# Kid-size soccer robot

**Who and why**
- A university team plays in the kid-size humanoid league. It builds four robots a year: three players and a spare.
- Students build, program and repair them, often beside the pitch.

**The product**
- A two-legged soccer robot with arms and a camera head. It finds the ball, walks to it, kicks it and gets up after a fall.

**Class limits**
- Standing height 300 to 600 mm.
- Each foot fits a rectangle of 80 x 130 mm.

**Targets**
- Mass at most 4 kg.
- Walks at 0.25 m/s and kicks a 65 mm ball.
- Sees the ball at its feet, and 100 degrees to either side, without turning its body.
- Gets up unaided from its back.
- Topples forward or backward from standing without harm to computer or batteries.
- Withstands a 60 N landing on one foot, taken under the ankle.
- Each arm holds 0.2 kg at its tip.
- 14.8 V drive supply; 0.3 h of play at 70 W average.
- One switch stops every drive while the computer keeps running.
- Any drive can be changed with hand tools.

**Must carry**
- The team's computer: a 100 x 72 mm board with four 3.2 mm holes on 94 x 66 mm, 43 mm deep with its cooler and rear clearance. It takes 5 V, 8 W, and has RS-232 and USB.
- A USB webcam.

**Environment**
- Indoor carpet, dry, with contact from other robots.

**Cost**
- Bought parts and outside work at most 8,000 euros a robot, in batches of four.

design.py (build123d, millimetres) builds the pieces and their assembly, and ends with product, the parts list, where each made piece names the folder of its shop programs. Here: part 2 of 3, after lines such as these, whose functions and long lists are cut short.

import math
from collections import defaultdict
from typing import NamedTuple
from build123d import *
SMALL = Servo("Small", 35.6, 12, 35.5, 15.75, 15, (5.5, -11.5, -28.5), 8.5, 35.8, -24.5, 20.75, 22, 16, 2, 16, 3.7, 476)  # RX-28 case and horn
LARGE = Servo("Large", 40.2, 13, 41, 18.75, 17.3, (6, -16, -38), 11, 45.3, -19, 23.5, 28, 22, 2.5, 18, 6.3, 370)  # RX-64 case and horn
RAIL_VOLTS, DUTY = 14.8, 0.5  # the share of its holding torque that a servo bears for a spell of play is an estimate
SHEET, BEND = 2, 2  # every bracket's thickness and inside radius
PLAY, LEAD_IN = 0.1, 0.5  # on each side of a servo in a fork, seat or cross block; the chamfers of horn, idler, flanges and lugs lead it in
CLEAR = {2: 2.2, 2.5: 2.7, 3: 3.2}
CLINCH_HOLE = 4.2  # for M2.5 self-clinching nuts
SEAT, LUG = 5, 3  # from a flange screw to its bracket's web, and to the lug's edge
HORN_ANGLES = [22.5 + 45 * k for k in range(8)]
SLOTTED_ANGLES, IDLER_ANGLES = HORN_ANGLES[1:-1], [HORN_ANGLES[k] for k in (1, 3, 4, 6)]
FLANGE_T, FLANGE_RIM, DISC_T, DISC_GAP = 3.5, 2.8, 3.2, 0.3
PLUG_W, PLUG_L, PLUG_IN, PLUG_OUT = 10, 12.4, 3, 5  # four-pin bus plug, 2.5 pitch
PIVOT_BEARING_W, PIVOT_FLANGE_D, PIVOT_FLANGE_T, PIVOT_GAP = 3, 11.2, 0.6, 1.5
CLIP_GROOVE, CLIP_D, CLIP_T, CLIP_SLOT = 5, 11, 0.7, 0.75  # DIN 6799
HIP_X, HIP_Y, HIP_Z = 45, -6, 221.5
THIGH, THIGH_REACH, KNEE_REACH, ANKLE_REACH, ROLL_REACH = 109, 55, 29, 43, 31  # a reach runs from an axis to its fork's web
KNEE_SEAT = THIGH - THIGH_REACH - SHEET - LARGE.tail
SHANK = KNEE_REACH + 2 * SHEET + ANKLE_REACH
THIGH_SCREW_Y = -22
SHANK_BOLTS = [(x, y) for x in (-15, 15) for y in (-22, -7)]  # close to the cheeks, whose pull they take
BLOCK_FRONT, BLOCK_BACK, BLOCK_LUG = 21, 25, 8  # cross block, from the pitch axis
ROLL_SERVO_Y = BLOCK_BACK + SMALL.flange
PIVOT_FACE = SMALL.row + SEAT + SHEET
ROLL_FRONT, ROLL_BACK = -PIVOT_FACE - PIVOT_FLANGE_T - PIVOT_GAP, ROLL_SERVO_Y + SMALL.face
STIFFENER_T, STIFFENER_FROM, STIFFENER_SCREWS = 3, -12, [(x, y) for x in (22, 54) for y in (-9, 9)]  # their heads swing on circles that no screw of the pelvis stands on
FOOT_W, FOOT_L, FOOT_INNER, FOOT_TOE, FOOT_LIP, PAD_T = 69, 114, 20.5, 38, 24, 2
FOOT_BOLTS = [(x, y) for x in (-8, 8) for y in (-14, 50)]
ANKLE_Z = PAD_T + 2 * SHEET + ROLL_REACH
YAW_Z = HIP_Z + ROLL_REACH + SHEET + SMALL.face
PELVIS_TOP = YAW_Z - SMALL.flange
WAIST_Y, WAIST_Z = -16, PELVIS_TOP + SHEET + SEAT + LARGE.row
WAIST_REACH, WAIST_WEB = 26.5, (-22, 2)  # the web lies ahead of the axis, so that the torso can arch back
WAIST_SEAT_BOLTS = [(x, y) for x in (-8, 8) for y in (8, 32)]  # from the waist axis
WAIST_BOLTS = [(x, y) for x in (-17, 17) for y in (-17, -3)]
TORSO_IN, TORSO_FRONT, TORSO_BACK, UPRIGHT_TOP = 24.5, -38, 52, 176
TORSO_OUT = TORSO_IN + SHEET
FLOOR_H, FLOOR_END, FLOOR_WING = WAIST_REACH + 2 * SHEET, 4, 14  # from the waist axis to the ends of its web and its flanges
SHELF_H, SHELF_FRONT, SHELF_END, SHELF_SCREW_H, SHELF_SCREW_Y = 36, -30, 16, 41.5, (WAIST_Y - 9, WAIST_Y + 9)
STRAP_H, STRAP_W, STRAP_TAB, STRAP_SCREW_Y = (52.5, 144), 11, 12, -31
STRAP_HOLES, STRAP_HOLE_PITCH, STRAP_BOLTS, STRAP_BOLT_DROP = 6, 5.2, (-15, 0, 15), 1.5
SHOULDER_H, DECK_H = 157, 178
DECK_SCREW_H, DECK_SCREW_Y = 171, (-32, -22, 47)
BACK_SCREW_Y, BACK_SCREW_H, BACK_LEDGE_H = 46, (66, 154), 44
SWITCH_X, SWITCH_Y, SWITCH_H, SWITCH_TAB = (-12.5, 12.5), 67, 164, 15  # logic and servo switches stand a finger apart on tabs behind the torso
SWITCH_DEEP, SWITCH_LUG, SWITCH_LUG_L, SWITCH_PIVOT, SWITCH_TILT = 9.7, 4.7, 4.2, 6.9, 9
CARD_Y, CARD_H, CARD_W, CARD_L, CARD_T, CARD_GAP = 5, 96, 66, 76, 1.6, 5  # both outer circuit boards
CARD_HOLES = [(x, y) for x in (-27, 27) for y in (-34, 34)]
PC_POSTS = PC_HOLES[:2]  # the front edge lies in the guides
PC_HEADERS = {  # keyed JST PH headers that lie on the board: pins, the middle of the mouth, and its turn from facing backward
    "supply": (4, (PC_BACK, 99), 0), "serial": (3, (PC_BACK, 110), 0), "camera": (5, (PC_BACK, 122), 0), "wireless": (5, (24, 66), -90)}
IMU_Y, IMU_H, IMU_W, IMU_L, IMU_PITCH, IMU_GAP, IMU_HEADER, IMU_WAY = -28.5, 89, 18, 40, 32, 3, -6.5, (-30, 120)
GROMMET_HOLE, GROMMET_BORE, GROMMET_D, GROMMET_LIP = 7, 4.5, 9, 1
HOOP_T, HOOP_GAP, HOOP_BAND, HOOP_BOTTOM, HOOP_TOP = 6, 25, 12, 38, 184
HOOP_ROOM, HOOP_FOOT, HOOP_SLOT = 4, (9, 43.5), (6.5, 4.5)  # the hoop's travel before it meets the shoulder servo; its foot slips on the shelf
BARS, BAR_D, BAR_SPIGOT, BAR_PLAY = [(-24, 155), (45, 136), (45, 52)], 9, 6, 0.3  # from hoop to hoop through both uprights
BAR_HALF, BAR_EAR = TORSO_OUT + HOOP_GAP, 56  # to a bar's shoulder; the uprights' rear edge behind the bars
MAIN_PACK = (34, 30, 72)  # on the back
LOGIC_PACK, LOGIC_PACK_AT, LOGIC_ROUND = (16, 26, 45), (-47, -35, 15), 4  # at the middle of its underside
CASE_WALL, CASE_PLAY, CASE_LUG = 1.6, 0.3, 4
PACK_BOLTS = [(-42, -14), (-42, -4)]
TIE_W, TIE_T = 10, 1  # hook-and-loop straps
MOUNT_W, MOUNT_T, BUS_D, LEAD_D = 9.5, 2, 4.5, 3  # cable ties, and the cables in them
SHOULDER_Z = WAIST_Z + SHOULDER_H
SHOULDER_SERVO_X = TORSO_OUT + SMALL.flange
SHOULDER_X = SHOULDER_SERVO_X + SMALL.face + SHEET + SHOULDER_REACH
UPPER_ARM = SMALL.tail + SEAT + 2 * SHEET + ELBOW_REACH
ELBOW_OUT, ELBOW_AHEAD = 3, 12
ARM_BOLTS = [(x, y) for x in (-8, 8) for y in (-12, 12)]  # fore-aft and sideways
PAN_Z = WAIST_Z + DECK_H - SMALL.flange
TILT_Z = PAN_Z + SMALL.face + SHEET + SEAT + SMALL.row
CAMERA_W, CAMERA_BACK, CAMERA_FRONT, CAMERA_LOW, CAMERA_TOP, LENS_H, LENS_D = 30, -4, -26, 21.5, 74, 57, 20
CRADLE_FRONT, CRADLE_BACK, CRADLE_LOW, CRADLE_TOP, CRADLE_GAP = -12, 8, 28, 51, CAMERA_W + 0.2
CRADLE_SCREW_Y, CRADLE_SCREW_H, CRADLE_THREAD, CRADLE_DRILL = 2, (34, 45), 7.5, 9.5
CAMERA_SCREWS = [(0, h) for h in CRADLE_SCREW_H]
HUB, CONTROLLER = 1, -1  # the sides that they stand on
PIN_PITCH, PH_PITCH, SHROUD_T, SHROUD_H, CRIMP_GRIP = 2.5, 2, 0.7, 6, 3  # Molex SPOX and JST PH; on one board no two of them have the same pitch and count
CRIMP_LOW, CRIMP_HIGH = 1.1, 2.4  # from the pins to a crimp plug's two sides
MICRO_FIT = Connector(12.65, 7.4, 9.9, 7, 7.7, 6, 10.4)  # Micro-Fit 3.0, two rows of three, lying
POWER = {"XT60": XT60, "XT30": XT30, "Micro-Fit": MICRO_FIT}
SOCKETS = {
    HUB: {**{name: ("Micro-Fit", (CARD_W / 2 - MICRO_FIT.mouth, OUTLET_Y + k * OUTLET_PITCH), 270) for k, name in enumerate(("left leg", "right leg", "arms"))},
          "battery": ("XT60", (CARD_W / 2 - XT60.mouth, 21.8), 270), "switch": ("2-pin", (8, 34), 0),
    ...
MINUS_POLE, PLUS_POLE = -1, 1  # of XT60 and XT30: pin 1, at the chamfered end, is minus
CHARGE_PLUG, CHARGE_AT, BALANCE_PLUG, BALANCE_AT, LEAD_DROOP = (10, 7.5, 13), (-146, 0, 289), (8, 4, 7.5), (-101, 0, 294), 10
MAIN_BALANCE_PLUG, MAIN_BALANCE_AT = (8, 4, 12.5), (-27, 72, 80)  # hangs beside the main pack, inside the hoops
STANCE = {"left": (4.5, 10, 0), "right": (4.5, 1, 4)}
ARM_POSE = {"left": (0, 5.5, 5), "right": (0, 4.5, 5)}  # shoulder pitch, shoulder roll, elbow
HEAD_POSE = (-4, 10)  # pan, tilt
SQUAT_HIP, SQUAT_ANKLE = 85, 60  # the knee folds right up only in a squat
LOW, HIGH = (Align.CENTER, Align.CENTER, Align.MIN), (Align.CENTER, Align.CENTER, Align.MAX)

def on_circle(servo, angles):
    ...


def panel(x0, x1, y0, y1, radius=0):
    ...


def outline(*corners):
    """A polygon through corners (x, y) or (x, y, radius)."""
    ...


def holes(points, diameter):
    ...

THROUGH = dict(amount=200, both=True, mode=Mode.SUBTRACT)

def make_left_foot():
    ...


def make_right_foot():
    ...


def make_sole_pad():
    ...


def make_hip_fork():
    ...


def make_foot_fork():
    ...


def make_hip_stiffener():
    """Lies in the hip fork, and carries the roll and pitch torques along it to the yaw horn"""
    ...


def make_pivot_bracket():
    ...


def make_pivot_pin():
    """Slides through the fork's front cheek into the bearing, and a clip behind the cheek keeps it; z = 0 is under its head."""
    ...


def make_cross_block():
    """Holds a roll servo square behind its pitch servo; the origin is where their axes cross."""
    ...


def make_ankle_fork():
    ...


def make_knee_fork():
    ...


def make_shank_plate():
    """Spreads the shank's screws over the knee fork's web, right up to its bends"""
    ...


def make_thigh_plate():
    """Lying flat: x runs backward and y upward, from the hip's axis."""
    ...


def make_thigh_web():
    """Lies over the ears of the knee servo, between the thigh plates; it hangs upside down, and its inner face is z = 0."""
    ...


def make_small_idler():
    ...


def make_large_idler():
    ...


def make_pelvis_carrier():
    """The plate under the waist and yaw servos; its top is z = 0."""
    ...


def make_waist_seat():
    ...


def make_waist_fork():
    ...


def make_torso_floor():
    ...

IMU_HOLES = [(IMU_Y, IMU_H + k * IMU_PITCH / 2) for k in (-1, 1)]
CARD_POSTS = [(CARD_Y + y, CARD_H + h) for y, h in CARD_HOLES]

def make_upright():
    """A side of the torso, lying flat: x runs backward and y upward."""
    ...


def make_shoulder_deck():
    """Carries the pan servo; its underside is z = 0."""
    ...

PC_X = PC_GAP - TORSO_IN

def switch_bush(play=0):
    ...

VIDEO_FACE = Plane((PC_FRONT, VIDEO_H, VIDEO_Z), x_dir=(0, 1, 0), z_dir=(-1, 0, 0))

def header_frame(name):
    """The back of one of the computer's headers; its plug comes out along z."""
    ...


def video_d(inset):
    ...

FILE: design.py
def make_video_insert():
    with BuildPart() as insert:
        extrude(VIDEO_FACE * video_d(0.5), amount=7, dir=(-1, 0, 0))
        extrude(VIDEO_FACE.offset(3) * holes([(2.29 * k + shift, 1.98 * row) for row, shift in ((-1, 0.3), (0, -0.8), (1, 0.3)) for k in range(-2, 3)], 1), amount=5, mode=Mode.SUBTRACT)
    return insert.part


def make_wireless_adapter():
    with BuildPart() as adapter:
        extrude(panel(-8, 8, -10, 10, 2), amount=7)
        fillet(adapter.edges().group_by(Axis.Z)[-1], 1)
    return adapter.part


def make_inertial_module():
    with BuildPart() as module:
        extrude(panel(-IMU_W / 2, IMU_W / 2, -IMU_L / 2, IMU_L / 2, 1), amount=CARD_T)
        extrude(holes([(0, k * IMU_PITCH / 2) for k in (-1, 1)], CLEAR[2.5]), **THROUGH)
        with Locations((2, -6, CARD_T), (2, 5, CARD_T)):  # gyro and accelerometer
            Box(5, 5, 1.5, align=LOW)
        with Locations((IMU_HEADER, 0, CARD_T)):
            Box(3, 18, 5, align=LOW)
    return module.part


def pack(size, radius):
    with BuildPart() as cells:
        Box(*size, align=LOW)
        fillet(cells.edges(), radius)
    return cells.part


def pack_strap(x0, x1, half):
    """Goes round a pack and what holds it."""
    with BuildPart() as strap:
        extrude(panel(x0 - TIE_T, x1 + TIE_T, -half - TIE_T, half + TIE_T, TIE_T), amount=TIE_W / 2, both=True)
        extrude(panel(x0, x1, -half, half), **THROUGH)
    return strap.part


def cable_tie(d):
    """A tie on its adhesive mount, which stands on z = 0; the cable runs along X."""
    with BuildPart() as mount:
        extrude(panel(-MOUNT_W / 2, MOUNT_W / 2, -MOUNT_W / 2, MOUNT_W / 2, 1), amount=MOUNT_T)
        extrude(Plane.YZ * holes([(0, tie_height(d))], d + 2 * TIE_T), amount=1.25, both=True)
        extrude(Plane.YZ * holes([(0, tie_height(d))], d), **THROUGH)
    return mount.part


def tie_height(d):
    return MOUNT_T + TIE_T / 2 + d / 2


def free_plug(length, thick, width):
    """Its two contacts face -x."""
    with BuildPart() as body:
        Box(length, thick, width)
        chamfer(body.edges().filter_by(Axis.X), 0.6)
        with Locations(*[(-length / 2, 0, z * width / 4) for z in (-1, 1)]):
            Box(length, thick / 3, width / 5, mode=Mode.SUBTRACT)
    return body.part


def crimp_section(pins, pitch, wall=0):
    """The keyed section of a crimp plug, or of the shroud round it."""
    half, low, high = pins * pitch / 2 + 0.5 + wall, -CRIMP_LOW - wall, CRIMP_HIGH + wall
    return outline((-half, low), (half - 0.6, low), (half, low + 0.6), (half, high), (-half, high))


def power_section(size, wall=0):
    """The keyed section of a power socket, or of the plug's nose in it: the end with pin 1 is chamfered."""
    x, y = size.wide / 2 - wall, size.thick / 2 - wall
    key = 1 if size is MICRO_FIT else y * 2 / 3
    return outline((x, -y), (x, y), (key - x, y), (-x, y - key), (-x, key - y), (key - x, -y))


def board_socket(outer, inner, high, nose):
    """z = 0 is its back; the pins, which are soldered through the board, are not drawn"""
    with BuildPart() as shroud:
        extrude(outer, amount=high, dir=(0, 0, 1))
        extrude(Plane.XY.offset(high - nose) * inner, amount=nose, dir=(0, 0, 1), mode=Mode.SUBTRACT)
    return shroud.part


def board_plug(outer, inner, high, nose, grip):
    with BuildPart() as body:
        extrude(Plane.XY.offset(high - nose) * inner, amount=nose, dir=(0, 0, 1))
        extrude(Plane.XY.offset(high) * outer, amount=grip, dir=(0, 0, 1))
    return body.part


def crimp(pins, pitch=PIN_PITCH):
    return crimp_section(pins, pitch, SHROUD_T), crimp_section(pins, pitch), SHROUD_H, SHROUD_H - 1


def power(size):
    return power_section(size), power_section(size, SHROUD_T), size.long, size.nose


def make_switch_body():
    with BuildPart() as switch:
        Box(13.2, 7.9, SWITCH_DEEP, align=HIGH)
        extrude(switch_bush(), amount=9)
        with Locations((0, 0, 4.5)):
            Cylinder(2.2, 9, align=LOW, mode=Mode.SUBTRACT)
        with Locations((0, 0, -SWITCH_DEEP), (SWITCH_LUG, 0, -SWITCH_DEEP)):
            Box(0.8, 2, SWITCH_LUG_L, align=HIGH)
    return switch.part


def make_switch_lever():
    with BuildPart() as lever:
        with Locations(Location((0, 0, SWITCH_PIVOT), (0, -SWITCH_TILT, 0))):
            Sphere(2.16)
            Cone(1, 1.2, 9, align=LOW)
        fillet(lever.edges().sort_by(Axis.Z)[-1], 1)
    return lever.part


# ---------------------------------------------------------------- fasteners

SCREW_HEADS = {2: (4, 1.6), 2.5: (4.7, 1.4), 3: (5.7, 1.65)}
WASHER_D, WASHER_T, WIDE_WASHER_D, WIDE_WASHER_T = 7, 0.5, 9, 0.8  # ISO 7089 and ISO 7093, M3
LOW_HEAD = (5, 0.6)  # on the waist fork, whose screws pass the yaw servos


def screw(d, length):
    across, high = SCREW_HEADS[d]
    with BuildPart() as piece:
        with BuildSketch(Plane.XZ):
            rim = 0.7 if d == 2 else 0.2
            with BuildLine():
                Polyline((0.6 * d, high), (0, high), (0, -length), (0.38 * d, -length), (d / 2, 0.12 * d - length), (d / 2, 0), (across / 2, 0), (across / 2, rim))
                RadiusArc((across / 2, rim), (0.6 * d, high), -d)
            make_face()
        revolve(axis=Axis.Z)
        with BuildSketch(Plane.XY.offset(high)):
            if d == 2:
                Rectangle(2, 0.5)
                Rectangle(0.5, 2)
            else:
                RegularPolygon(d / 3, 6, major_radius=False)
        extrude(amount=-1, mode=Mode.SUBTRACT)
    return piece.part


def make_low_head_screw():
    with BuildPart() as piece:
        Cylinder(2.5 / 2, 5, align=HIGH)
        Cylinder(LOW_HEAD[0] / 2, LOW_HEAD[1], align=LOW)
        chamfer(piece.edges().filter_by(GeomType.CIRCLE).sort_by(Axis.Z)[0], 0.3)
        with BuildSketch(Plane.XY.offset(LOW_HEAD[1])):
            RegularPolygon(0.7, 6, major_radius=False)
        extrude(amount=-1.2, mode=Mode.SUBTRACT)
    return piece.part


def make_pivot_clip():
    """Its mouth faces +y."""
    with BuildPart() as clip:
        with BuildSketch():
            Circle(CLIP_D / 2)
            Circle(CLIP_GROOVE / 2, mode=Mode.SUBTRACT)
            add(outline((-2.05, 0), (2.05, 0), (2.05, CLIP_D), (-2.05, CLIP_D)), mode=Mode.SUBTRACT)
            with PolarLocations(CLIP_GROOVE / 2, 2, 205, 260):
                Circle(1.4, mode=Mode.SUBTRACT)
        extrude(amount=CLIP_T)
    return clip.part


def make_clinch_nut():
    with BuildPart() as nut:
        Cylinder(6.3 / 2, 1.5, align=LOW)
        Cylinder(CLINCH_HOLE / 2, 0.9, align=HIGH)
        Hole(2.5 / 2)
    return nut.part


def make_grommet():
    with BuildPart() as grommet:
        Cylinder(GROMMET_D / 2, SHEET + 2 * GROMMET_LIP)
        Hole(GROMMET_BORE / 2)
        fillet(grommet.edges().filter_by(GeomType.CIRCLE), 0.6)
        extrude(holes([(0, 0)], GROMMET_D + 1) - holes([(0, 0)], GROMMET_HOLE), amount=SHEET / 2, both=True, mode=Mode.SUBTRACT)
    return grommet.part


def washer(d, thick):
    with BuildPart() as piece:
        Cylinder(d / 2, thick, align=LOW)
        Hole(CLEAR[3] / 2)
    return piece.part


def hexagon(d, flats, length, stud=0):
    """A nut, or a standoff with a stud."""
    with BuildPart() as piece:
        with BuildSketch():
            RegularPolygon(flats / 2, 6, major_radius=False)
        extrude(amount=length)
        with Locations((0, 0, length)):
            Hole(d / 2, length - 1 if stud else None)
        if stud:
            Cylinder(d / 2, stud, align=HIGH)
    return piece.part


# ---------------------------------------------------------------- the axes

X, Y, Z = Vector(1, 0, 0), Vector(0, 1, 0), Vector(0, 0, 1)
SIDES = {"left": 1, "right": -1}
POSE = {"pelvis": Location()}
JOINTS, DRIVES, STANCE_ANGLE = [], [], {}


def numbers(vector):
    return [round(v, 5) for v in vector]


def spot(body, point):
    return numbers((POSE[body] * Pos(Vector(point))).position)


def pointing(body, way):
    return numbers((Vector(spot(body, way)) - Vector(spot(body, (0, 0, 0)))).normalized())


def hinge(name, on, moves, at, axis, limits, angle, **more):
    """limits and angle count from the straight stance."""
    POSE[moves] = POSE[on] * Pos(at) * Location((0, 0, 0), axis, angle) * Pos(-at)
    STANCE_ANGLE[name] = angle
    JOINTS.append({"name": name, "type": "hinge", "on": on, "moves": moves, "at": spot(on, at), "axis": pointing(on, axis), "range": [round(v - angle, 2) for v in limits], **more})


def leg_angles(out, ahead, down):
    """Hip roll, hip pitch, knee and ankle pitch that put a level foot there."""
    drop = math.hypot(out, down)
    span = math.hypot(drop, ahead)
    knee = 180 - math.degrees(math.acos((THIGH ** 2 + SHANK ** 2 - span ** 2) / (2 * THIGH * SHANK)))
    hip = math.degrees(math.atan2(ahead, drop) + math.acos((THIGH ** 2 + span ** 2 - SHANK ** 2) / (2 * THIGH * span)))
    return math.degrees(math.atan2(out, down)), hip, knee, knee - hip


def leg_points(hand):
    hip = Vector(SIDES[hand] * HIP_X, HIP_Y, HIP_Z)
    return hip, hip - Z * THIGH, hip - Z * (THIGH + SHANK)


def arm_points(hand):
    shoulder = Vector(SIDES[hand] * SHOULDER_X, 0, SHOULDER_Z)
    return shoulder, shoulder + Vector(SIDES[hand] * ELBOW_OUT, -ELBOW_AHEAD, -UPPER_ARM)


# To get up from its back the robot arches on hands and feet (waist -35, hips -38, ankles 65), which brings its weight over its heels.
WAIST, NECK = Vector(0, WAIST_Y, WAIST_Z), Vector(0, 0, TILT_Z)
hinge("waist", "pelvis", "torso", WAIST, X, (-35, 60), 0)
hinge("head pan", "torso", "neck", NECK, Z, (-120, 120), HEAD_POSE[0])
hinge("head tilt", "neck", "head", NECK, X, (-30, 80), HEAD_POSE[1])
for hand, side in SIDES.items():
    shoulder, elbow = arm_points(hand)
    hinge(f"{hand} shoulder pitch", "torso", f"{hand} shoulder", shoulder, -X, (-150, 150), ARM_POSE[hand][0])
    hinge(f"{hand} shoulder roll", f"{hand} shoulder", f"{hand} upper arm", shoulder, Y * -side, (0, 150), ARM_POSE[hand][1])
    hinge(f"{hand} elbow", f"{hand} upper arm", f"{hand} forearm", elbow, -X, (0, 120), ARM_POSE[hand][2])
    hip, knee, ankle = leg_points(hand)
    roll, swing, bend, lift = leg_angles(*STANCE[hand][:2], HIP_Z - ANKLE_Z)
    squat = {f"{hand} hip pitch": round(SQUAT_HIP - swing, 2), f"{hand} ankle pitch": round(SQUAT_ANKLE - lift, 2)}
    hinge(f"{hand} hip yaw", "pelvis", f"{hand} hip fork", hip, Z * side, (-45, 45), STANCE[hand][2])
    hinge(f"{hand} hip roll", f"{hand} hip fork", f"{hand} hip block", hip, Y * -side, (-15, 45), roll)
    hinge(f"{hand} hip pitch", f"{hand} hip block", f"{hand} thigh", hip, -X, (-38, 100), swing)
    hinge(f"{hand} knee", f"{hand} thigh", f"{hand} shank", knee, X, (0, 130), bend, after=squat)  # nothing is latched: hip and ankle bend with the knee, as in a squat
    hinge(f"{hand} ankle pitch", f"{hand} shank", f"{hand} ankle block", ankle, -X, (-30, 65), lift)  # toes down 30, where the roll servo nears the shank's web
    hinge(f"{hand} ankle roll", f"{hand} ankle block", f"{hand} foot", ankle, Y * -side, (-30, 30), -roll)


# ---------------------------------------------------------------- putting it together

PLACES, BODIES, JOINS, SERVOS = defaultdict(list), {"pelvis": []}, [], {}
M2x5, M2x8, M25x5, M25x6, M25x8, M25x16 = "Screw M2x5", "Screw M2x8", "Screw M2.5x5", "Screw M2.5x6", "Screw M2.5x8", "Screw M2.5x16"
M3x5, M3x6, M3x8, M3x12, M25x5_LOW = "Screw M3x5", "Screw M3x6", "Screw M3x8", "Screw M3x12", "Low-head screw M2.5x5"
FLIP = Rot(180, 0, 0)


def frame(at, z, x=None):
    return Location(Plane(Vector(at), x_dir=x, z_dir=z))


def servo_frame(at, horn, tail):
    return frame(at, horn, horn.cross(tail))


def axis_of(place, way=Z):
    return (place * Pos(way)).position - place.position


def copy_of(piece, body, place):
    PLACES[piece].append(POSE[body] * place)
    BODIES.setdefault(body, []).append(name := f"{piece}-{len(PLACES[piece])}")
    return name


def last(piece):
    return f"{piece}-{len(PLACES[piece])}"


def step(copies, body, way, travel=30):
    return [{"put": copies, "from": pointing(body, way), "travel": travel}]


def put(piece, body, place, way=Z, travel=30):
    return step([copy_of(piece, body, place)], body, way, travel)


def group(name, steps, body, way, travel=60):
    return [{"group": name, "steps": steps}, *step(["@" + name], body, way, travel)]


def fit(piece, body, places, travel=18):
    """Several small parts that go in along their own axes, all the same way."""
    return step([copy_of(piece, body, place) for place in places], body, axis_of(places[0]), travel)


def pattern(place, points, z, down=False):
    return [place * Pos(x, y, z) * (FLIP if down else Location()) for x, y in points]


def clinch_nuts(piece, body, places):
    steps = fit("Clinch nut", body, places, 4)
    JOINS.extend([nut, last(piece), "press"] for nut in steps[0]["put"])  # clinched: the sheet flows into a groove under the knurl
    return steps


def clinched(piece, body, place, points, z):
    """A bracket with self-clinching nuts pressed into the inner face of its web."""
    return put(piece, body, place) + clinch_nuts(piece, body, pattern(place, points, z))


def servo(joint, s, body, turns, place, idler=False):
    """A servo with its plugs and, if a fork straddles it, its idler; the horn and idler belong to the link turns."""
    case, horn = copy_of(f"{s.name} servo", body, place), copy_of(f"{s.name} horn", turns, place)
    peak, speed = (value * RAIL_VOLTS / s.volts for value in (s.torque, s.speed))
    DRIVES.append({"joint": joint, "by": [case, horn], "rated": round(DUTY * peak, 1), "peak": round(peak, 1), "speed": round(speed), "brake": False})
    SERVOS[joint] = body, place, s
    steps = step([case, horn], body, Z)
    for x in (-1, 1):
        steps += fit("Bus plug", body, [place * frame((x * s.wall, s.socket, 0), X * x, Z)], 6)
        JOINS.append([last("Bus plug"), case, "press"])  # held by its friction lock, and pulled by hand
    if idler:
        back = place * Pos(0, 0, -s.face) * FLIP
        disc, outer, inner = copy_of(f"{s.name} idler", turns, back), copy_of("Idler bearing outer", turns, back), copy_of("Idler bearing inner", body, back)
        JOINS.append([outer, disc, "press"])
        steps += group(f"{joint} idler", step([disc], body, Z) + step([outer, inner], body, axis_of(back), 6), body, axis_of(back), 8)
        steps += fit("Washer M3", body, [back], 4) + fit(M3x6, body, [back * Pos(0, 0, WASHER_T)])
    return steps + ties(joint, case)


def flange_screws(s, body, place, points, faces=(1, -1), grip=SHEET + PLAY, kind=M25x6):
    return [one for face in faces for one in fit(kind, body, pattern(place, points, face * (s.flange + grip), face < 0))]


def horn_screws(s, body, place):
    """Four screws through a web that lies flat on the horn."""
    return fit(M2x5, body, pattern(place, on_circle(s, HORN_ANGLES[::2]), s.face + SHEET))


def cheek_screws(s, body, place, x, angles, kind=None):
    """Screws through the cheek at x of the fork at place."""
    return fit(kind or (M2x5 if s is SMALL else M25x5), body, [place * frame((x, y, z), X * x) for y, z in on_circle(s, angles)])


def fork_screws(s, body, place, horn, kind=None):
    x = math.copysign(s.in_fork + SHEET, axis_of(place, X).dot(horn))
    return cheek_screws(s, body, place, x, SLOTTED_ANGLES, kind) + cheek_screws(s, body, place, -x, IDLER_ANGLES, kind)


def side_plate(piece, body, at, x, inside):
    """A flat cheek on the horn or the idler of a small servo whose axis is X."""
    return put(piece, body, frame(at + X * (x * (inside + SHEET / 2) - SHEET / 2), X, Y), X * x)


def close_roll_fork(body, place):
    """The rear cheek is screwed to the horn; the pin goes in through the front one, and its clip from the cheek's round end."""
    steps = cheek_screws(SMALL, body, place, ROLL_BACK + SHEET, SLOTTED_ANGLES) + fit("Pivot pin", body, [place * frame((ROLL_FRONT - SHEET, 0, 0), -X)], 10)
    steps += put("Pivot clip", body, place * frame((ROLL_FRONT, 0, 0), X, -Y), axis_of(place), 22)
    JOINS.append([last("Pivot clip"), last("Pivot pin"), "snap"])
    return steps


def block_frames(at, tail, side):
    return servo_frame(at, X * side, tail), servo_frame(at + Y * ROLL_SERVO_Y, Y, tail)


def block(hand, name, at, tail, pitch_link, roll_link):
    """Two crossed servos, and the pivot that faces the roll horn."""
    body, (pitch, roll) = f"{hand} {name} block", block_frames(at, tail, SIDES[hand])
    steps = servo(f"{hand} {name} roll", SMALL, body, roll_link, roll)
    steps += put("Cross block", body, frame(at, -tail, X * -tail.Z), -Y)
    steps += flange_screws(SMALL, body, roll, SMALL.side(1) + SMALL.ends(), (-1,), BLOCK_BACK - BLOCK_FRONT, M25x8)
    steps += group(f"{hand} {name} pitch servo", servo(f"{hand} {name} pitch", SMALL, body, pitch_link, pitch, True), body, -Y, 30)
    rear = [(x, y) for x, y in SMALL.side(0, 2) if x * axis_of(pitch, X).Y > 0]
    front = [(x, y) for x, y in SMALL.side(0, 1) if x * axis_of(pitch, X).Y < 0]
    steps += flange_screws(SMALL, body, pitch, rear, grip=SHEET)
    bearing = frame(at - Y * (PIVOT_FACE + PIVOT_FLANGE_T), -Y)
    pivot = put("Pivot bracket", body, frame(at - Y * (PIVOT_FACE - SHEET), Y, X * tail.Z))
    outer, inner = copy_of("Pivot bearing outer", body, bearing), copy_of("Pivot bearing inner", roll_link, bearing)
    pivot += step([outer, inner], body, -Y, 6)
    JOINS.append([outer, last("Pivot bracket"), "press"])
    return steps + group(f"{hand} {name} pivot", pivot, body, -Y, 20) + flange_screws(SMALL, body, pitch, front)


def leg(hand):
    side, (hip, knee, ankle) = SIDES[hand], leg_points(hand)
    thigh, shank, foot, hip_fork = (f"{hand} {link}" for link in ("thigh", "shank", "foot", "hip fork"))
    steps = block(hand, "hip", hip, -Z, thigh, hip_fork)

    knee_servo = servo_frame(knee, X * side, Z)
    for x in (-1, 1):
        steps += side_plate("Thigh plate", thigh, hip, x, SMALL.in_fork)
    steps += fork_screws(SMALL, thigh, Pos(hip), X * side)
    steps += put("Thigh web", thigh, frame(knee + Z * (LARGE.tail + KNEE_SEAT), -Z, X), -Y, 50)
    for x in (-1, 1):
        steps += fit(M25x6, thigh, [frame(knee + Vector(x * (SMALL.in_fork + SHEET), THIGH_SCREW_Y, LARGE.tail), X * x)])
        steps += fit("Nut M2.5", thigh, [frame(knee + Vector(x * LARGE.in_seat, THIGH_SCREW_Y, LARGE.tail), X * -x, Y)], 6)
    steps += group(f"{hand} knee servo", servo(f"{hand} knee", LARGE, thigh, shank, knee_servo, True), thigh, -Z, 20)
    steps += flange_screws(LARGE, thigh, knee_servo, LARGE.ends(), grip=2 * SHEET + PLAY, kind=M25x8)

    ankle_fork = frame(ankle, -Z, -X)
    part = clinched("Ankle fork", shank, ankle_fork, SHANK_BOLTS, -ANKLE_REACH)
    part += put("Knee fork", shank, Pos(knee)) + put("Shank plate", shank, Pos(knee - Z * KNEE_REACH), Z, 50)
    part += fit(M25x8, shank, pattern(Pos(knee), SHANK_BOLTS, SHEET - KNEE_REACH))
    steps += group(shank, part, shank, -Z) + fork_screws(LARGE, shank, Pos(knee), X * side)
    steps += group(f"{hand} ankle block", block(hand, "ankle", ankle, Z, shank, foot), shank, -Z) + fork_screws(SMALL, shank, ankle_fork, X * side)

    foot_fork, sole, plate = frame(ankle, Z, Y), Pos(ankle - Z * (ANKLE_Z - PAD_T)), f"{hand.title()} foot"
    part = clinched("Foot fork", foot, foot_fork, [(y, x) for x, y in FOOT_BOLTS], -ROLL_REACH)
    part += put(plate, foot, sole, -Z) + fit(M25x6, foot, pattern(sole, FOOT_BOLTS, 0, True))
    part += put("Sole pad", foot, sole * (Pos(0, 0, -PAD_T) if side > 0 else Rot(0, 180, 0)), -Z)
    JOINS.append([last("Sole pad"), last(plate), "glue"])
    steps += group(foot, part, foot, -Z) + close_roll_fork(foot, foot_fork)
    return group(f"{hand} leg", steps, hip_fork, -Z) + close_roll_fork(hip_fork, frame(hip, -Z, Y))


WAIST_SERVO, PAN_SERVO, TILT_SERVO = servo_frame(WAIST, X, Y), servo_frame(Z * PAN_Z, Z, Y), servo_frame(NECK, -X, Y)
TORSO = Pos(0, 0, WAIST_Z)


def yaw_servo(hand):
    return servo_frame((SIDES[hand] * HIP_X, HIP_Y, YAW_Z), -Z, Y)


def shoulder_servo(hand):
    return servo_frame((SIDES[hand] * SHOULDER_SERVO_X, 0, SHOULDER_Z), X * SIDES[hand], Y)


def arm_servos(hand):
    shoulder, elbow = arm_points(hand)
    return servo_frame(shoulder, -Y, -Z), servo_frame(elbow, X * SIDES[hand], -Z)


def card_frame(side):
    return frame((side * (TORSO_OUT + CARD_GAP), CARD_Y, WAIST_Z + CARD_H), X * side, Y * side)


def connector(side, name):
    """The pieces that are a board's socket and its plug."""
    return [f"{half} {SOCKETS[side][name][0]}" for half in ("Socket", "Plug")]


def socket_frame(side, name):
    """The plug comes out along z."""
    kind, at, turn = SOCKETS[side][name]
    place, size = card_frame(side) * Pos(*at, CARD_T) * Rot(0, 0, turn), POWER.get(kind)
    return place * Pos(0, size.mouth - size.long, size.thick / 2) * Rot(-90, 0, 0) if size and size.mouth else place


def sideways(x, points, way):
    """Places on a side face of the torso, from (y, height above the waist)."""
    return [frame((x, y, WAIST_Z + h), X * way) for y, h in points]


def side_nuts(piece, points):
    """Self-clinching nuts in both flanges of a piece that lies between the uprights."""
    return [one for side in SIDES.values() for one in clinch_nuts(piece, "torso", sideways(side * (TORSO_IN - SHEET), points, -side))]


def pelvis():
    seat_place, fork_place, floor = Pos(0, WAIST_Y, PELVIS_TOP + SHEET), frame(WAIST, -Z, -X), Pos(WAIST + Z * FLOOR_H)
    part = clinched("Waist seat", "pelvis", seat_place, WAIST_SEAT_BOLTS, 0)
    part += group("waist servo", servo("waist", LARGE, "pelvis", "torso", WAIST_SERVO, True), "pelvis", Z, 20)
    part += flange_screws(LARGE, "pelvis", WAIST_SERVO, [(x, y) for x, y in LARGE.side(0, 1, 2) if x * axis_of(WAIST_SERVO, X).Z < 0])
    base = clinched("Torso floor", "torso", floor, WAIST_BOLTS, 0) + side_nuts("Torso floor", [(y, SHELF_SCREW_H) for y in SHELF_SCREW_Y])
    base += put("Waist fork", "torso", fork_place, -Z, 10) + fit(M25x6, "torso", pattern(fork_place, WAIST_BOLTS, -WAIST_REACH))
    part += group("torso base", base, "torso", Z, 40) + fork_screws(LARGE, "torso", fork_place, X, M25x5_LOW)
    steps = put("Pelvis carrier", "pelvis", Pos(0, 0, PELVIS_TOP)) + group("waist", part, "pelvis", Z, 30)
    steps += fit(M25x6, "pelvis", pattern(seat_place, WAIST_SEAT_BOLTS, -2 * SHEET, True))
    for hand in SIDES:
        hip_fork = f"{hand} hip fork"
        steps += group(f"{hand} yaw servo", servo(f"{hand} hip yaw", SMALL, "pelvis", hip_fork, yaw_servo(hand)), "pelvis", Z, 80)
        steps += flange_screws(SMALL, "pelvis", yaw_servo(hand), SMALL.side(0, 2), (1,), SHEET)
        place = frame(leg_points(hand)[0], -Z, Y)
        part = put("Hip fork", hip_fork, place) + put("Hip stiffener", hip_fork, place * Pos(0, 0, -ROLL_REACH), -Z, 50)
        part += fit(M25x5, hip_fork, pattern(place, STIFFENER_SCREWS, -ROLL_REACH - SHEET, True))
        steps += group(hip_fork, part, hip_fork, -Z, 30) + fit(M2x8, hip_fork, pattern(place, on_circle(SMALL, HORN_ANGLES), STIFFENER_T - ROLL_REACH))
    return steps


def flat_on_side(x):
    return frame((x, 0, WAIST_Z), X, Y)


def computer_plug(name, travel=20):
    piece = f"Plug PH {PC_HEADERS[name][0]}-pin"
    steps = fit(piece, "torso", [flat_on_side(PC_X) * header_frame(name)], travel)
    JOINS.append([last(piece), "Computer sockets-1", "press"])  # held by its contacts and friction lock, and pulled by hand
    return steps

def torso_side(hand):
    """The steps that build one side, and those that plug its board in."""
    side = SIDES[hand]
    inner, outer, out = side * TORSO_IN, side * TORSO_OUT, X * side
    steps = put("Upright", "torso", flat_on_side(min(inner, outer)))
    steps += group(f"{hand} shoulder servo", servo(f"{hand} shoulder pitch", SMALL, "torso", f"{hand} shoulder", shoulder_servo(hand)), "torso", out, 20)
    steps += flange_screws(SMALL, "torso", shoulder_servo(hand), SMALL.side(0, 2), (-1,), SHEET)
    steps += fit("Board standoff", "torso", sideways(outer, CARD_POSTS, side)) + fit("Nut M3", "torso", sideways(inner, CARD_POSTS, -side))
    if side == CONTROLLER:
        computer = flat_on_side(PC_X)
        steps += clinch_nuts("Upright", "torso", sideways(outer, IMU_HOLES, -1))
        steps += fit("Grommet", "torso", sideways((inner + outer) / 2, [IMU_WAY], 1), 6)
        steps += fit("Computer post", "torso", sideways(PC_X, PC_POSTS, 1)) + fit(M3x6, "torso", sideways(outer, PC_POSTS, -1))
        steps += fit("Module spacer", "torso", sideways(inner + IMU_GAP, IMU_HOLES, 1))
        steps += put("Inertial module", "torso", flat_on_side(inner + IMU_GAP) * Pos(IMU_Y, IMU_H), X) + fit(M25x8, "torso", sideways(inner + IMU_GAP + CARD_T, IMU_HOLES, 1))
        steps += step([copy_of(piece, "torso", computer) for piece in ("Computer board", "Computer cooler", "Computer sockets", "Video shell", "Video insert")], "torso", X)
        steps += fit(M3x6, "torso", sideways(PC_X + CARD_T, PC_POSTS, 1)) + put("Wireless adapter", "torso", computer * Pos(5, 60, CARD_T), X) + computer_plug("wireless", 8)
        JOINS.append(["Wireless adapter-1", "Computer board-1", "glue"])  # double-sided foam tape
    card_piece = "Hub board" if side == HUB else "Motion controller"
    part, plugs = put(card_piece, "torso", card_frame(side), out), []
    for name in SOCKETS[side]:
        socket_piece, plug_piece = connector(side, name)
        part += put(socket_piece, "torso", socket_frame(side, name), out, 20)
        plugs += fit(plug_piece, "torso", [socket_frame(side, name)], 20)
        JOINS.append([last(socket_piece), last(card_piece), "solder"])
        JOINS.append([last(plug_piece), last(socket_piece), "press"])  # held by its contacts and friction lock, and pulled by hand
    return steps + group(card_piece.lower(), part, "torso", out, 30) + fit(M3x5, "torso", pattern(card_frame(side), CARD_HOLES, CARD_T)), plugs


def switch_frame(x):
    return frame((x, SWITCH_Y, WAIST_Z + SWITCH_H), Z, Y)


def torso():
    steps, right_plugs = torso_side("right")
    for h, way in zip(STRAP_H, (-1, 1)):
        bolts = Vector(0, TORSO_FRONT, WAIST_Z + h - way * STRAP_BOLT_DROP)
        part = put("Cross strap", "torso", frame((0, TORSO_FRONT, WAIST_Z + h), Z * way, X * way)) + side_nuts("Cross strap", [(STRAP_SCREW_Y, h)])
        part += put("Board guide", "torso", Pos(bolts), Y) + fit(M25x8, "torso", [frame(bolts + Vector(x, -SHEET, 0), -Y) for x in STRAP_BOLTS])
        steps += group("upper strap" if way > 0 else "lower strap", part, "torso", -Y, 30)
    part = put("Shoulder deck", "torso", TORSO * Pos(0, 0, DECK_H)) + side_nuts("Shoulder deck", [(y, DECK_SCREW_H) for y in DECK_SCREW_Y])
    part += group("pan servo", servo("head pan", SMALL, "torso", "neck", PAN_SERVO), "torso", -Z, 20)
    steps += group("deck", part + flange_screws(SMALL, "torso", PAN_SERVO, SMALL.side(0, 2), (1,), SHEET), "torso", Z, 50)
    part = put("Battery tray", "torso", TORSO * Pos(0, TORSO_BACK, 0)) + side_nuts("Battery tray", [(BACK_SCREW_Y, h) for h in BACK_SCREW_H])
    for name, x in zip(("logic switch", "servo switch"), SWITCH_X):
        body = copy_of("Switch body", "torso", switch_frame(x))
        hinge(name, "torso", f"{name} lever", (switch_frame(x) * Pos(0, 0, SWITCH_PIVOT)).position, axis_of(switch_frame(x), Y), (0, 2 * SWITCH_TILT), 0, holds_by=[body, body.replace("body", "lever")])
        part += step([body, copy_of("Switch lever", f"{name} lever", switch_frame(x))], "torso", -Z, 25) + fit("Switch nut", "torso", [switch_frame(x) * Pos(0, 0, SHEET)], 20)
    steps += group("back", part + ties("tray", "Battery tray-1"), "torso", Y, 30)
    frame_screws = [(y, DECK_SCREW_H) for y in DECK_SCREW_Y] + [(STRAP_SCREW_Y, h) for h in STRAP_H] + [(BACK_SCREW_Y, h) for h in BACK_SCREW_H]
    steps += fit(M25x6, "torso", sideways(-TORSO_OUT, frame_screws, -1))
    part, left_plugs = torso_side("left")
    steps += group("left side", part, "torso", X, 30) + fit(M25x6, "torso", sideways(TORSO_OUT, frame_screws, 1))
    steps = group("torso", steps + right_plugs + left_plugs + computer_plug("supply") + computer_plug("serial"), "torso", Z, 40)
    steps += fit("Hoop bar", "torso", sideways(0, BARS, 1), 2 * BAR_HALF)

    shelf = TORSO * Pos(0, 0, SHELF_H)
    part = clinched("Right shelf", "torso", shelf, PACK_BOLTS, 0) + put("Logic case", "torso", TORSO * Pos(LOGIC_PACK_AT), -Y) + fit(M25x8, "torso", pattern(shelf, PACK_BOLTS, -SHEET - CASE_LUG, True))
    steps += group("right shelf", part, "torso", -X, 45) + put("Left shelf", "torso", shelf, X, 45)
    for hand, side in SIDES.items():
        inner, outer = side * BAR_HALF, side * (BAR_HALF + HOOP_T)
        steps += fit(M25x8, "torso", sideways(side * (TORSO_OUT + SHEET), [(y, SHELF_SCREW_H) for y in SHELF_SCREW_Y], side))
        steps += put("Guard hoop", "torso", flat_on_side(min(inner, outer)), X * side)
        steps += fit("Wide washer M3", "torso", sideways(outer, BARS + [HOOP_FOOT], side), 4)
        steps += fit(M3x8, "torso", sideways(outer + side * WIDE_WASHER_T, BARS, side)) + fit(M3x12, "torso", sideways(outer + side * WIDE_WASHER_T, [HOOP_FOOT], side))
        steps += fit("Nut M3", "torso", sideways(inner - side * SHEET, [HOOP_FOOT], -side), 6) + ties(f"{hand} hoop", last("Guard hoop"))
    return steps


def arm(hand):
    side, (shoulder, elbow), (roll, elbow_servo) = SIDES[hand], arm_points(hand), arm_servos(hand)
    link, upper, forearm = f"{hand} shoulder", f"{hand} upper arm", f"{hand} forearm"
    shoulder_fork, elbow_fork, seat_place = frame(shoulder, X * side, Y), frame(elbow, -Z, -X), frame(shoulder - Z * (SMALL.tail + SEAT), Z, Y)
    part = clinched("Arm seat", upper, seat_place, ARM_BOLTS, 0) + put("Elbow fork", upper, elbow_fork, -Z) + fit(M25x6, upper, pattern(seat_place, ARM_BOLTS, -2 * SHEET, True))
    part += group(f"{hand} roll servo", servo(f"{hand} shoulder roll", SMALL, upper, link, roll, True), upper, Z, 20) + flange_screws(SMALL, upper, roll, SMALL.ends())
    lower = servo(f"{hand} elbow", SMALL, forearm, upper, elbow_servo, True) + put(f"{hand.title()} forearm", forearm, Pos(elbow), -Z) + flange_screws(SMALL, forearm, elbow_servo, SMALL.ends())
    part += group(forearm, lower, upper, -Z, 40) + fork_screws(SMALL, upper, elbow_fork, X * side)
    steps = put("Shoulder fork", link, shoulder_fork, X * side) + horn_screws(SMALL, link, shoulder_servo(hand))
    return steps + group(f"{hand} arm", part, link, X * side, 50) + fork_screws(SMALL, link, shoulder_fork, -Y)


def head():
    steps = put("Neck seat", "neck", Pos(NECK - Z * (SMALL.row + SEAT))) + horn_screws(SMALL, "neck", PAN_SERVO)
    steps += group("tilt servo", servo("head tilt", SMALL, "neck", "head", TILT_SERVO, True), "neck", Z, 20)
    steps += flange_screws(SMALL, "neck", TILT_SERVO, [(x, y) for x, y in SMALL.side(0, 1) if x * axis_of(TILT_SERVO, X).Z < 0])
    for x in (-1, 1):
        steps += side_plate("Head cheek", "head", NECK, x, SMALL.face)
        steps += cheek_screws(SMALL, "head", Pos(NECK), x * (SMALL.face + SHEET), HORN_ANGLES[::2])
    part = step([copy_of(f"Camera {piece}", "head", Pos(NECK)) for piece in ("housing", "fascia", "bezel", "lens")], "head", Z) + put("Camera cradle", "head", Pos(NECK), Y)
    part += fit(M25x16, "head", [frame(NECK + Vector(x, CRADLE_BACK, h), Y) for x, h in CAMERA_SCREWS])
    steps += group("camera", part, "head", Z, 40)
    for x in (-1, 1):
        steps += fit(M25x8, "head", [frame(NECK + Vector(x * (SMALL.face + SHEET), CRADLE_SCREW_Y, h), X * x) for h in CRADLE_SCREW_H])
    return steps + computer_plug("camera")  # through the hatch, before the main pack goes on


def hanging(at):
    return Location(at, (0, -LEAD_DROOP, 0))


def main_balance_frame():
    return TORSO * Location(MAIN_BALANCE_AT, (0, -90, 0)) * Rot(90, 0, 0)


def strapped(name, place, held, heights):
    steps = []
    for h in heights:
        strap = copy_of(f"{name} pack strap", "torso", place * Pos(0, 0, h))
        JOINS.extend([strap, piece, "tie"] for piece in held)  # closed by hook and loop
        steps.append({"put": [strap], "in_place": "tied"})
    return steps


def batteries():
    main, logic = TORSO * Pos(0, TORSO_BACK + SHEET + MAIN_PACK[1] / 2, BACK_LEDGE_H), TORSO * Pos(LOGIC_PACK_AT)
    steps = put("Main pack", "torso", main, Y, 40) + put("Main shield", "torso", main * frame(Y * MAIN_PACK[1] / 2, Y, -X), Y, 10) + strapped("Main", main, ("Main pack-1", "Battery tray-1"), (10, 40))
    JOINS.append(["Main shield-1", "Main pack-1", "glue"])  # double-sided tape
    steps += put("Logic pack", "torso", logic, -X, 20) + strapped("Logic", logic, ("Logic case-1",), (35,))
    return steps + put("Charge plug", "torso", hanging(CHARGE_AT), Y) + put("Balance plug", "torso", hanging(BALANCE_AT), Y) + put("Main balance plug", "torso", main_balance_frame(), Y)


# Where the leads are tied down: what holds the tie, its link, the place and its normal, the cable's way and size
TIES = {
    "right leg": ("tray", "torso", (0, TORSO_BACK + 19, WAIST_Z + BACK_LEDGE_H - SHEET), -Z, -X, BUS_D),
    "waist": ("tray", "torso", (8, TORSO_BACK + 9, WAIST_Z + BACK_LEDGE_H - SHEET), -Z, -X, LEAD_D),
    "waist servo": ("waist", "pelvis", (0, WAIST_Y + 36, WAIST_Z + LARGE.wall), Z, -Y, LEAD_D),
    "camera": ("tray", "torso", (0, TORSO_BACK + SHEET, WAIST_Z + 155), Y, -Z, LEAD_D),
    "right arm": ("tray", "torso", (10, TORSO_BACK + SHEET, WAIST_Z + 137), Y, -X, BUS_D),
}
for hand, side in SIDES.items():
    hip, knee, _ = leg_points(hand)
    TIES |= {
        f"{hand} hoop": (f"{hand} hoop", "torso", (side * (BAR_HALF + HOOP_T), 27, WAIST_Z + HOOP_BOTTOM + 7), X * side, -Y - Z / 4, BUS_D),  # nearly level, so that the loop stays wide when the waist arches back
        f"{hand} pelvis": (f"{hand} hip yaw", "pelvis", (hip.X + side * SMALL.wall, HIP_Y + 9, YAW_Z), X * side, Y, BUS_D),
        f"{hand} hip side": (f"{hand} hip roll", f"{hand} hip block", hip + Vector(side * SMALL.wall, ROLL_SERVO_Y, -12), X * side, -Z, BUS_D),
        f"{hand} hip top": (f"{hand} hip roll", f"{hand} hip block", hip + Vector(-side * 2, ROLL_SERVO_Y - 6, SMALL.nose), Z, X * side - Y, BUS_D),
        f"{hand} thigh": (f"{hand} knee", f"{hand} thigh", knee + Vector(0, -LARGE.wall, 32), -Y, -Z, BUS_D),
    }


def tie_frame(name):
    return frame(*TIES[name][2:5])


def ties(holder, copy):
    steps = []
    for name, (on, body, *_, d) in TIES.items():
        if on == holder:
            steps += fit("Bus tie" if d == BUS_D else "Lead tie", body, [tie_frame(name)], 10)
            JOINS.append([steps[-1]["put"][0], copy, "glue"])  # by its own adhesive pad
    return steps


ORDER = pelvis() + leg("left") + leg("right") + torso() + arm("left") + arm("right") + head() + batteries()


# ---------------------------------------------------------------- wiring: an end is (link, place, way out), in the straight stance

BUS, TRUNK, USB, SIGNAL, BALANCE = (BUS_D, "black rubber"), (LEAD_D, "black rubber"), (LEAD_D, "#303030 rubber"), (2, "white rubber"), (2, "#303030 rubber")
MAIN_PLUS, MAIN_MINUS, LINK = (3.5, "#c0282c rubber"), (3.5, "black rubber"), (LEAD_D, "#b8b4a8 rubber")
PLUS, MINUS, THIN_PLUS, THIN_MINUS, SENSOR = (3, "#c0282c rubber"), (3, "black rubber"), (1.6, "#c0282c rubber"), (1.6, "black rubber"), (3, "#d83048 rubber")


def end_on(body, place, point, way):
    return body, (place * Pos(point)).position, axis_of(place, way)


FACE, TAIL, NOSE = 0, -1, 1


def bus(joint, facing, leaves=FACE, shift=0, high=PLUG_OUT / 2):
    """The plug of a servo that faces this way. A cable leaves its face, or runs along the case toward tail or nose; shift sets two side by side."""
    body, place, s = SERVOS[joint]
    x = math.copysign(1, axis_of(place, X).dot(facing))
    if leaves != FACE:
        return end_on(body, place, (x * (s.wall + high), s.socket + leaves * PLUG_L / 2, shift), Y * leaves)
    return end_on(body, place, (x * (s.wall + PLUG_OUT), s.socket + shift, 0), X * x)


def tied_bus(joint, facing, leaves):
    """A plug that its cable reaches straight from the tie beside it."""
    return bus(joint, facing, leaves, high=tie_height(BUS_D))


def socket(board, name, pin=0):
    """pin: -1 for the end with pin 1, 1 for the other end."""
    size = POWER.get(SOCKETS[board][name][0])
    point = (pin * size.poles / 2, 0, size.long + size.grip) if size else (pin * PIN_PITCH / 2, 0, SHROUD_H + CRIMP_GRIP)
    return end_on("torso", socket_frame(board, name), point, Z)


def computer(name, pin=0):
    return end_on("torso", flat_on_side(PC_X) * header_frame(name), (pin * PH_PITCH, 0, SHROUD_H + CRIMP_GRIP), Z)


def wireless_lead():
    return end_on("torso", flat_on_side(PC_X), (-3, 56, CARD_T + 3.5), -X)


def inertial_header():
    return end_on("torso", flat_on_side(IMU_GAP - TORSO_IN) * Pos(IMU_Y, IMU_H), (IMU_HEADER, 9, CARD_T + 2.5), Y)


def switch_lug(board, pole):
    """The wires hang straight down from the lugs, and a heat-shrink sleeve covers each joint"""
    return end_on("torso", switch_frame(SWITCH_X[board == HUB]), (pole * SWITCH_LUG, 0, -SWITCH_DEEP - SWITCH_LUG_L), -Z)


def main_pack(side, y, drop):
    """The leads leave the pack's sides, below its top."""
    return end_on("torso", TORSO, (side * MAIN_PACK[0] / 2, TORSO_BACK + SHEET + y, BACK_LEDGE_H + MAIN_PACK[2] - drop), X * side)


def logic_pack(x, y, h, way):
    return end_on("torso", TORSO * Pos(LOGIC_PACK_AT), (x, y, h), way)


def free_end(at, size, pole=0):
    return end_on("torso", hanging(at), (size[0] / 2, 0, pole * size[2] / 4), X)


def tied(name):
    return end_on(TIES[name][1], tie_frame(name), Z * tie_height(TIES[name][-1]), X)


def cable(kind, start, end, *way):
    """way: places and ties between the ends; a link's name says which link carries the places after it."""
    body, nodes = start[0], [(*start[:2], None)]
    for item in way:
        if isinstance(item, str):
            body = item
        else:
            nodes.append(item if isinstance(item[0], str) else (body, item, None))
    nodes.append((*end[:2], None))
    points = [Vector(spot(body, point)) for body, point, _ in nodes]
    legs = [Vector(pointing(start[0], start[2])), *[(b - a).normalized() for a, b in zip(points, points[1:])], Vector(pointing(end[0], -end[2]))]
    through = [[body, numbers(point), numbers((before + after).normalized()) if held is None else pointing(body, held)]
               for (body, _, held), point, before, after in zip(nodes, points, legs, legs[1:])]
    return {"d": kind[0], "finish": kind[1], "through": through}


# Between its ties and plugs a loop is free, and at least 20 longer than the taut way at its joints' limits; its places say how it lies.
CABLES = [
    # Supply
    cable(MAIN_PLUS, main_pack(1, 20, 14), socket(HUB, "battery", PLUS_POLE), (28, 64, 391)),
    cable(MAIN_MINUS, main_pack(1, 22, 8), socket(HUB, "battery", MINUS_POLE), (29, 66, 398)),
    cable(BALANCE, main_pack(-1, 18, 8), end_on("torso", main_balance_frame(), X * MAIN_BALANCE_PLUG[0] / 2, X), (-26, 72, 386)),
    cable(THIN_PLUS, logic_pack(2, 5, LOGIC_PACK[2], Z), socket(CONTROLLER, "battery", PLUS_POLE), (-44, -41, 368), (-47, -40, 382), (-50, -35, 386)),
    cable(THIN_MINUS, logic_pack(-1, 4, LOGIC_PACK[2], Z), socket(CONTROLLER, "battery", MINUS_POLE), (-46, -38, 364), (-46, -39, 377), (-49, -35, 382)),
    cable(PLUS, logic_pack(-LOGIC_PACK[0] / 2, 2, 22, -X), free_end(CHARGE_AT, CHARGE_PLUG, -1), (-77, -24, 313), (-106, -10, 301)),
    cable(MINUS, logic_pack(-LOGIC_PACK[0] / 2, 5, 25, -X), free_end(CHARGE_AT, CHARGE_PLUG, 1), (-75, -22, 317), (-107, -8, 305)),
    cable(BALANCE, logic_pack(-LOGIC_PACK[0] / 2, 4, 6, -X), free_end(BALANCE_AT, BALANCE_PLUG), (-75, -17, 303)),
    cable(THIN_PLUS, switch_lug(CONTROLLER, 0), socket(CONTROLLER, "switch", -1), (-21, 63, 422), (-38, 53, 410), (-45, 42, 404)),
    cable(THIN_MINUS, switch_lug(CONTROLLER, 1), socket(CONTROLLER, "switch", 1), (-22, 66, 420), (-39, 54, 407), (-47, 38, 401)),
    cable(THIN_PLUS, switch_lug(HUB, 0), socket(HUB, "switch", 1), (18, 65, 418), (28, 55, 411), (43, 36, 412), (46, 25, 413)),
    cable(THIN_MINUS, switch_lug(HUB, 1), socket(HUB, "switch", -1), (20, 66, 416), (32, 56, 410), (46, 36, 410), (48, 22, 412)),
    cable(THIN_PLUS, socket(CONTROLLER, "computer", -1), computer("supply", -1), (-41, 45, 365), (-30, 51, 371), (-15, 49, 377)),
    cable(THIN_MINUS, socket(CONTROLLER, "computer", 1), computer("supply", 1), (-42, 39, 367), (-33, 45, 374), (-17, 47, 381)),
    # Data
    cable(LINK, socket(HUB, "link"), socket(CONTROLLER, "link"), (55, 12, 363), (54, 34, 364), (41, 47, 364), (18, 49, 364), (-15, 48, 364), (-43, 43, 374)),
    cable(SIGNAL, socket(CONTROLLER, "serial"), computer("serial"), (-45, 45, 373), (-34, 52, 380), (-16, 49, 389)),
    cable(SENSOR, socket(CONTROLLER, "imu"), inertial_header(), (-49, -27, 377), (-42, -32, 395), (-28, -30, 404), (-18, -31, 399)),
    cable(USB, end_on("head", Pos(NECK), (-7, CAMERA_BACK, CAMERA_LOW + 3), Y), computer("camera"), "neck", (-7, 13, 508), (-9, 55, 492), "torso", (-6, 82, 472), (0, 60, 446), tied("camera"), (0, 63, 420), (-2, 57, 411)),
    cable(USB, wireless_lead(), computer("wireless"), (-2, -10, 339), (13, -34, 330), (1, -42, 319), (-12, -28, 317), (-5, 7, 324), (-5, 19, 335)),  # its spare length lies on the torso floor
    # Waist and head
    cable(TRUNK, socket(HUB, "waist"), bus("waist", Z, TAIL, high=tie_height(LEAD_D)), (50, 9, 351), (47, 37, 347), (38, 51, 339), (21, 60, 325), tied("waist"), (-20, 71, 306), "pelvis", (-18, 49, 285), (-2, 30, 299), tied("waist servo")),
    cable(TRUNK, socket(HUB, "head"), bus("head pan", X, TAIL, -2.5), (52, 14, 371), (48, 40, 372), (38, 49, 378), (27, 49, 389), (18, 41, 409), (16, 38, 422)),
    cable(BUS, bus("head pan", X, TAIL, 2.5), bus("head tilt", Z), (16, 48, 456), (24, 61, 466), (44, 69, 477), (55, 63, 494), "neck", (40, 51, 513)),
    # Arms: at the shoulder roll servo the trunk passes behind the case to its outer plug
    cable(BUS, socket(HUB, "arms", 1), bus("left shoulder pitch", Z, TAIL), (40, 62, 393), (44, 68, 412), (45, 58, 436)),
    cable(BUS, bus("left shoulder pitch", Z), bus("left shoulder roll", X, FACE, 3), (46, 23, 468), (60, 10, 485), "left shoulder", (76, -43, 465), (76, -54, 445), "left upper arm", (68, -38, 420), (66, 7, 414), (88, 46, 419), (117, 33, 421)),
    cable(BUS, bus("left shoulder roll", X, FACE, -3), bus("left elbow", Y), (122, 18, 412), (127, 53, 378), "left forearm", (85, 62, 366), (71, 44, 361)),
    cable(BUS, socket(HUB, "arms", -1), bus("right shoulder pitch", Z, TAIL), (38, 60, 400), (31, 64, 412), tied("right arm"), (-23, 60, 432), (-36, 51, 444)),
    cable(BUS, bus("right shoulder pitch", Z), bus("right shoulder roll", -X, FACE, 3), (-51, 43, 476), (-61, 69, 471), (-64, 83, 447), "right shoulder", (-64, 73, 401), "right upper arm", (-62, 51, 398), (-73, 36, 410), (-106, 32, 427), (-115, 16, 426)),
    cable(BUS, bus("right shoulder roll", -X, FACE, -3), bus("right elbow", -Y), (-128, 2, 402), (-138, -3, 389), "right forearm", (-134, -23, 359), (-118, -36, 349)),
    # Legs: each trunk crosses the waist close to its axis, and is tied to hoop, pelvis, hip block and thigh; every plug in use is an outer or a front one, where a finger reaches it
    cable(BUS, socket(HUB, "left leg"), tied_bus("left hip yaw", X, NOSE), (45, 55, 354), (56, 56, 348), (63, 49, 341), tied("left hoop"), (63, 0, 322), "pelvis", (63, -24, 306), (62, -21, 283), tied("left pelvis")),
    cable(BUS, bus("left hip yaw", X), tied_bus("left hip roll", X, NOSE), (88, 15, 275), (117, 40, 265), "left hip fork", (86, 56, 239), "left hip block", (65, 37, 221), tied("left hip side")),
    # From the hip the lead runs forward between the thigh plates, and turns aside only when it is well ahead of their edges
    cable(BUS, bus("left hip pitch", -Y), tied_bus("left knee", -Y, TAIL), "left thigh", (38, -60, 187), "left hip block", (0, -64, 230), (-7, -44, 198), "left thigh", (32, -47, 176), (38, -44, 170), tied("left thigh")),
    cable(BUS, bus("left knee", -Y), bus("left ankle pitch", -Y), (63, -58, 125), "left shank", (74, -87, 102), (60, -87, 82), (36, -58, 73)),
    cable(BUS, socket(HUB, "right leg"), tied_bus("right hip yaw", -X, NOSE), (36, 61, 354), (32, 67, 338), (21, 70, 325), tied("right leg"), (-38, 75, 314), (-55, 71, 317), (-63, 60, 325), (-63, 42, 331),
          tied("right hoop"), (-63, 0, 322), "pelvis", (-62, -22, 305), (-62, -23, 282), tied("right pelvis")),
    cable(BUS, bus("right hip yaw", -X), tied_bus("right hip roll", -X, NOSE), (-74, 62, 263), (-88, 78, 246), "right hip fork", (-95, 65, 227), "right hip block", (-68, 39, 223), tied("right hip side")),
    cable(BUS, bus("right hip pitch", -Y), tied_bus("right knee", -Y, TAIL), (-46, -54, 216), "right thigh", (-82, -49, 213), (-90, -41, 203), (-85, -35, 190), (-52, -43, 171), tied("right thigh")),
    cable(BUS, bus("right knee", -Y), bus("right ankle pitch", -Y), (-72, -61, 124), "right shank", (-79, -83, 118), (-64, -86, 97), (-42, -62, 76)),
    # Inside each block the lead passes the servos' noses and runs behind the pivot bracket, away from thigh and shank; at the hip it first goes round the roll servo's back
    *[cable(BUS, bus(f"{hand} hip roll", X * side), bus(f"{hand} hip pitch", -Y, NOSE), (70 * side, 54, 196), (55 * side, 70, 194), (27 * side, 65, 200), (21 * side, 50, 222),
            tied(f"{hand} hip top"), (52 * side, -10, 241), (54 * side, -19, 235), (54 * side, -23, 223)) for hand, side in SIDES.items()],
    *[cable(TRUNK, bus(f"{hand} ankle pitch", -Y, NOSE), bus(f"{hand} ankle roll", X * side, NOSE), (43 * side, -20, 26), (46 * side, -8, 14), (53 * side, 11, 14), (60 * side, 29, 30)) for hand, side in SIDES.items()],
]



SWAY, LIST = 12, 3  # the legs' slant, and the tilt of the whole body over the standing foot, which eases that hip's roll servo


def leg_pose(hand, hip, knee, ankle, yaw=0):
    return {f"{hand} hip pitch": hip, f"{hand} knee": knee, f"{hand} ankle pitch": ankle, f"{hand} hip yaw": yaw}


def lean(hand):
    """Puts the weight over this foot."""
    free = next(leg for leg in SIDES if leg != hand)
    return {f"{hand} hip roll": -SWAY, f"{hand} ankle roll": SWAY + LIST, f"{free} hip roll": SWAY + 1, f"{free} ankle roll": -SWAY - 1 - LIST}


def arm_pose(left, right, roll, elbow):
    return {f"{hand} {joint}": angle for hand, pitch in zip(SIDES, (left, right)) for joint, angle in (("shoulder pitch", pitch), ("shoulder roll", roll), ("elbow", elbow))}


def gaze(pan, tilt, waist=0):
    return {"head pan": pan, "head tilt": tilt, "waist": waist}


def beat(seconds, *poses):
    """Joints that no pose names go back to the stance."""
    angles = {joint: angle for pose in poses for joint, angle in pose.items()}
    return {"move": {drive["joint"]: round(angles.get(drive["joint"], STANCE_ANGLE[drive["joint"]]) - STANCE_ANGLE[drive["joint"]], 1) for drive in DRIVES}, "seconds": seconds}


SHOW = [
    beat(1.0, gaze(65, 20), arm_pose(0, 0, 18, 45), lean("right")),
    beat(0.4, gaze(0, 40, 5), arm_pose(-15, 20, 18, 55), lean("right"), leg_pose("left", 34, 58, 24, 12)),
    beat(0.4, gaze(-65, 30, 5), arm_pose(0, 0, 18, 55), lean("right")),
    beat(1.4, gaze(-10, 45, 5), arm_pose(10, 0, 18, 55), lean("left")),
    beat(0.4, gaze(-10, 45, 5), arm_pose(10, 0, 25, 55), lean("left"), leg_pose("right", 25, 60, 30, 12)),
    beat(0.4, gaze(-12, 50, 8), arm_pose(-10, 15, 30, 45), lean("left"), leg_pose("right", 5, 62, 35)),
    beat(0.4, gaze(-8, 30), arm_pose(20, -20, 30, 40), lean("left"), leg_pose("right", 45, 25, -10)),
    beat(0.4, gaze(0, 10), arm_pose(20, 0, 28, 45), lean("left"), leg_pose("right", 30, 52, 22)),
    beat(0.4, gaze(0, 0), arm_pose(30, 30, 22, 60), lean("left")),
    beat(1.0, gaze(0, -20, -8), arm_pose(130, 130, 30, 25)),
    beat(0.6),
]


def copies(piece, shape):
    return [place * shape for place in PLACES[piece]]


def made(piece, material="aluminium 5052-H32", finish="aluminium", **more):
    return {piece: {"folder": piece.lower().replace(" ", "_"), "material": material, "finish": finish, **more}}


def thread(d, start, end, male=False):
    return {"male": male, "d": d, "pitch": {2: 0.4, 2.5: 0.45, 3: 0.5, 6: 0.75}[d], "from": list(start), "to": list(end)}


def servo_pieces(s, name, grams, horn_grams):
    flanges = [thread(2.5, (x, y, z * s.flange), (x, y, z * (s.flange - FLANGE_T))) for x, y in s.side(0, 1, 2) + s.ends() for z in (-1, 1)]
    return {
        f"{s.name} servo": {"bought": name, "material": "PA6-GF30", "finish": "black plastic", "grams": grams - horn_grams, "threads": flanges + [thread(3, (0, 0, -s.face), (0, 0, 7 - s.face))]},
        f"{s.name} horn": {"bought": name, "material": "aluminium", "finish": "aluminium", "grams": horn_grams, "threads": [thread(s.thread, (x, y, s.face), (x, y, s.face - DISC_T)) for x, y in on_circle(s, HORN_ANGLES)]},
    }


def unit(name, material, finish, grams, **more):
    return {"bought": name, "material": material, "finish": finish, "grams": grams, **more}


if __name__ == "__main__":
    assembly = Compound(children=[
        *copies("Pelvis carrier", make_pelvis_carrier()),  # Pelvis carrier
        *copies("Waist seat", make_waist_seat()),  # Waist seat
        *copies("Waist fork", make_waist_fork()),  # Waist fork
        *copies("Hip fork", make_hip_fork()),  # Hip fork
        *copies("Hip stiffener", make_hip_stiffener()),  # Hip stiffener
        *copies("Foot fork", make_foot_fork()),  # Foot fork
        *copies("Cross block", make_cross_block()),  # Cross block
        *copies("Pivot bracket", make_pivot_bracket()),  # Pivot bracket
        *copies("Pivot pin", make_pivot_pin()),  # Pivot pin
        *copies("Thigh plate", make_thigh_plate()),  # Thigh plate
        *copies("Thigh web", make_thigh_web()),  # Thigh web
        *copies("Knee fork", make_knee_fork()),  # Knee fork
        *copies("Shank plate", make_shank_plate()),  # Shank plate
        *copies("Ankle fork", make_ankle_fork()),  # Ankle fork
        *copies("Left foot", make_left_foot()),  # Left foot
        *copies("Right foot", make_right_foot()),  # Right foot
        *copies("Sole pad", make_sole_pad()),  # Sole pad
        *copies("Small idler", make_small_idler()),  # Small idler
        *copies("Large idler", make_large_idler()),  # Large idler
        *copies("Torso floor", make_torso_floor()),  # Torso floor
        *copies("Upright", make_upright()),  # Upright
        *copies("Shoulder deck", make_shoulder_deck()),  # Shoulder deck
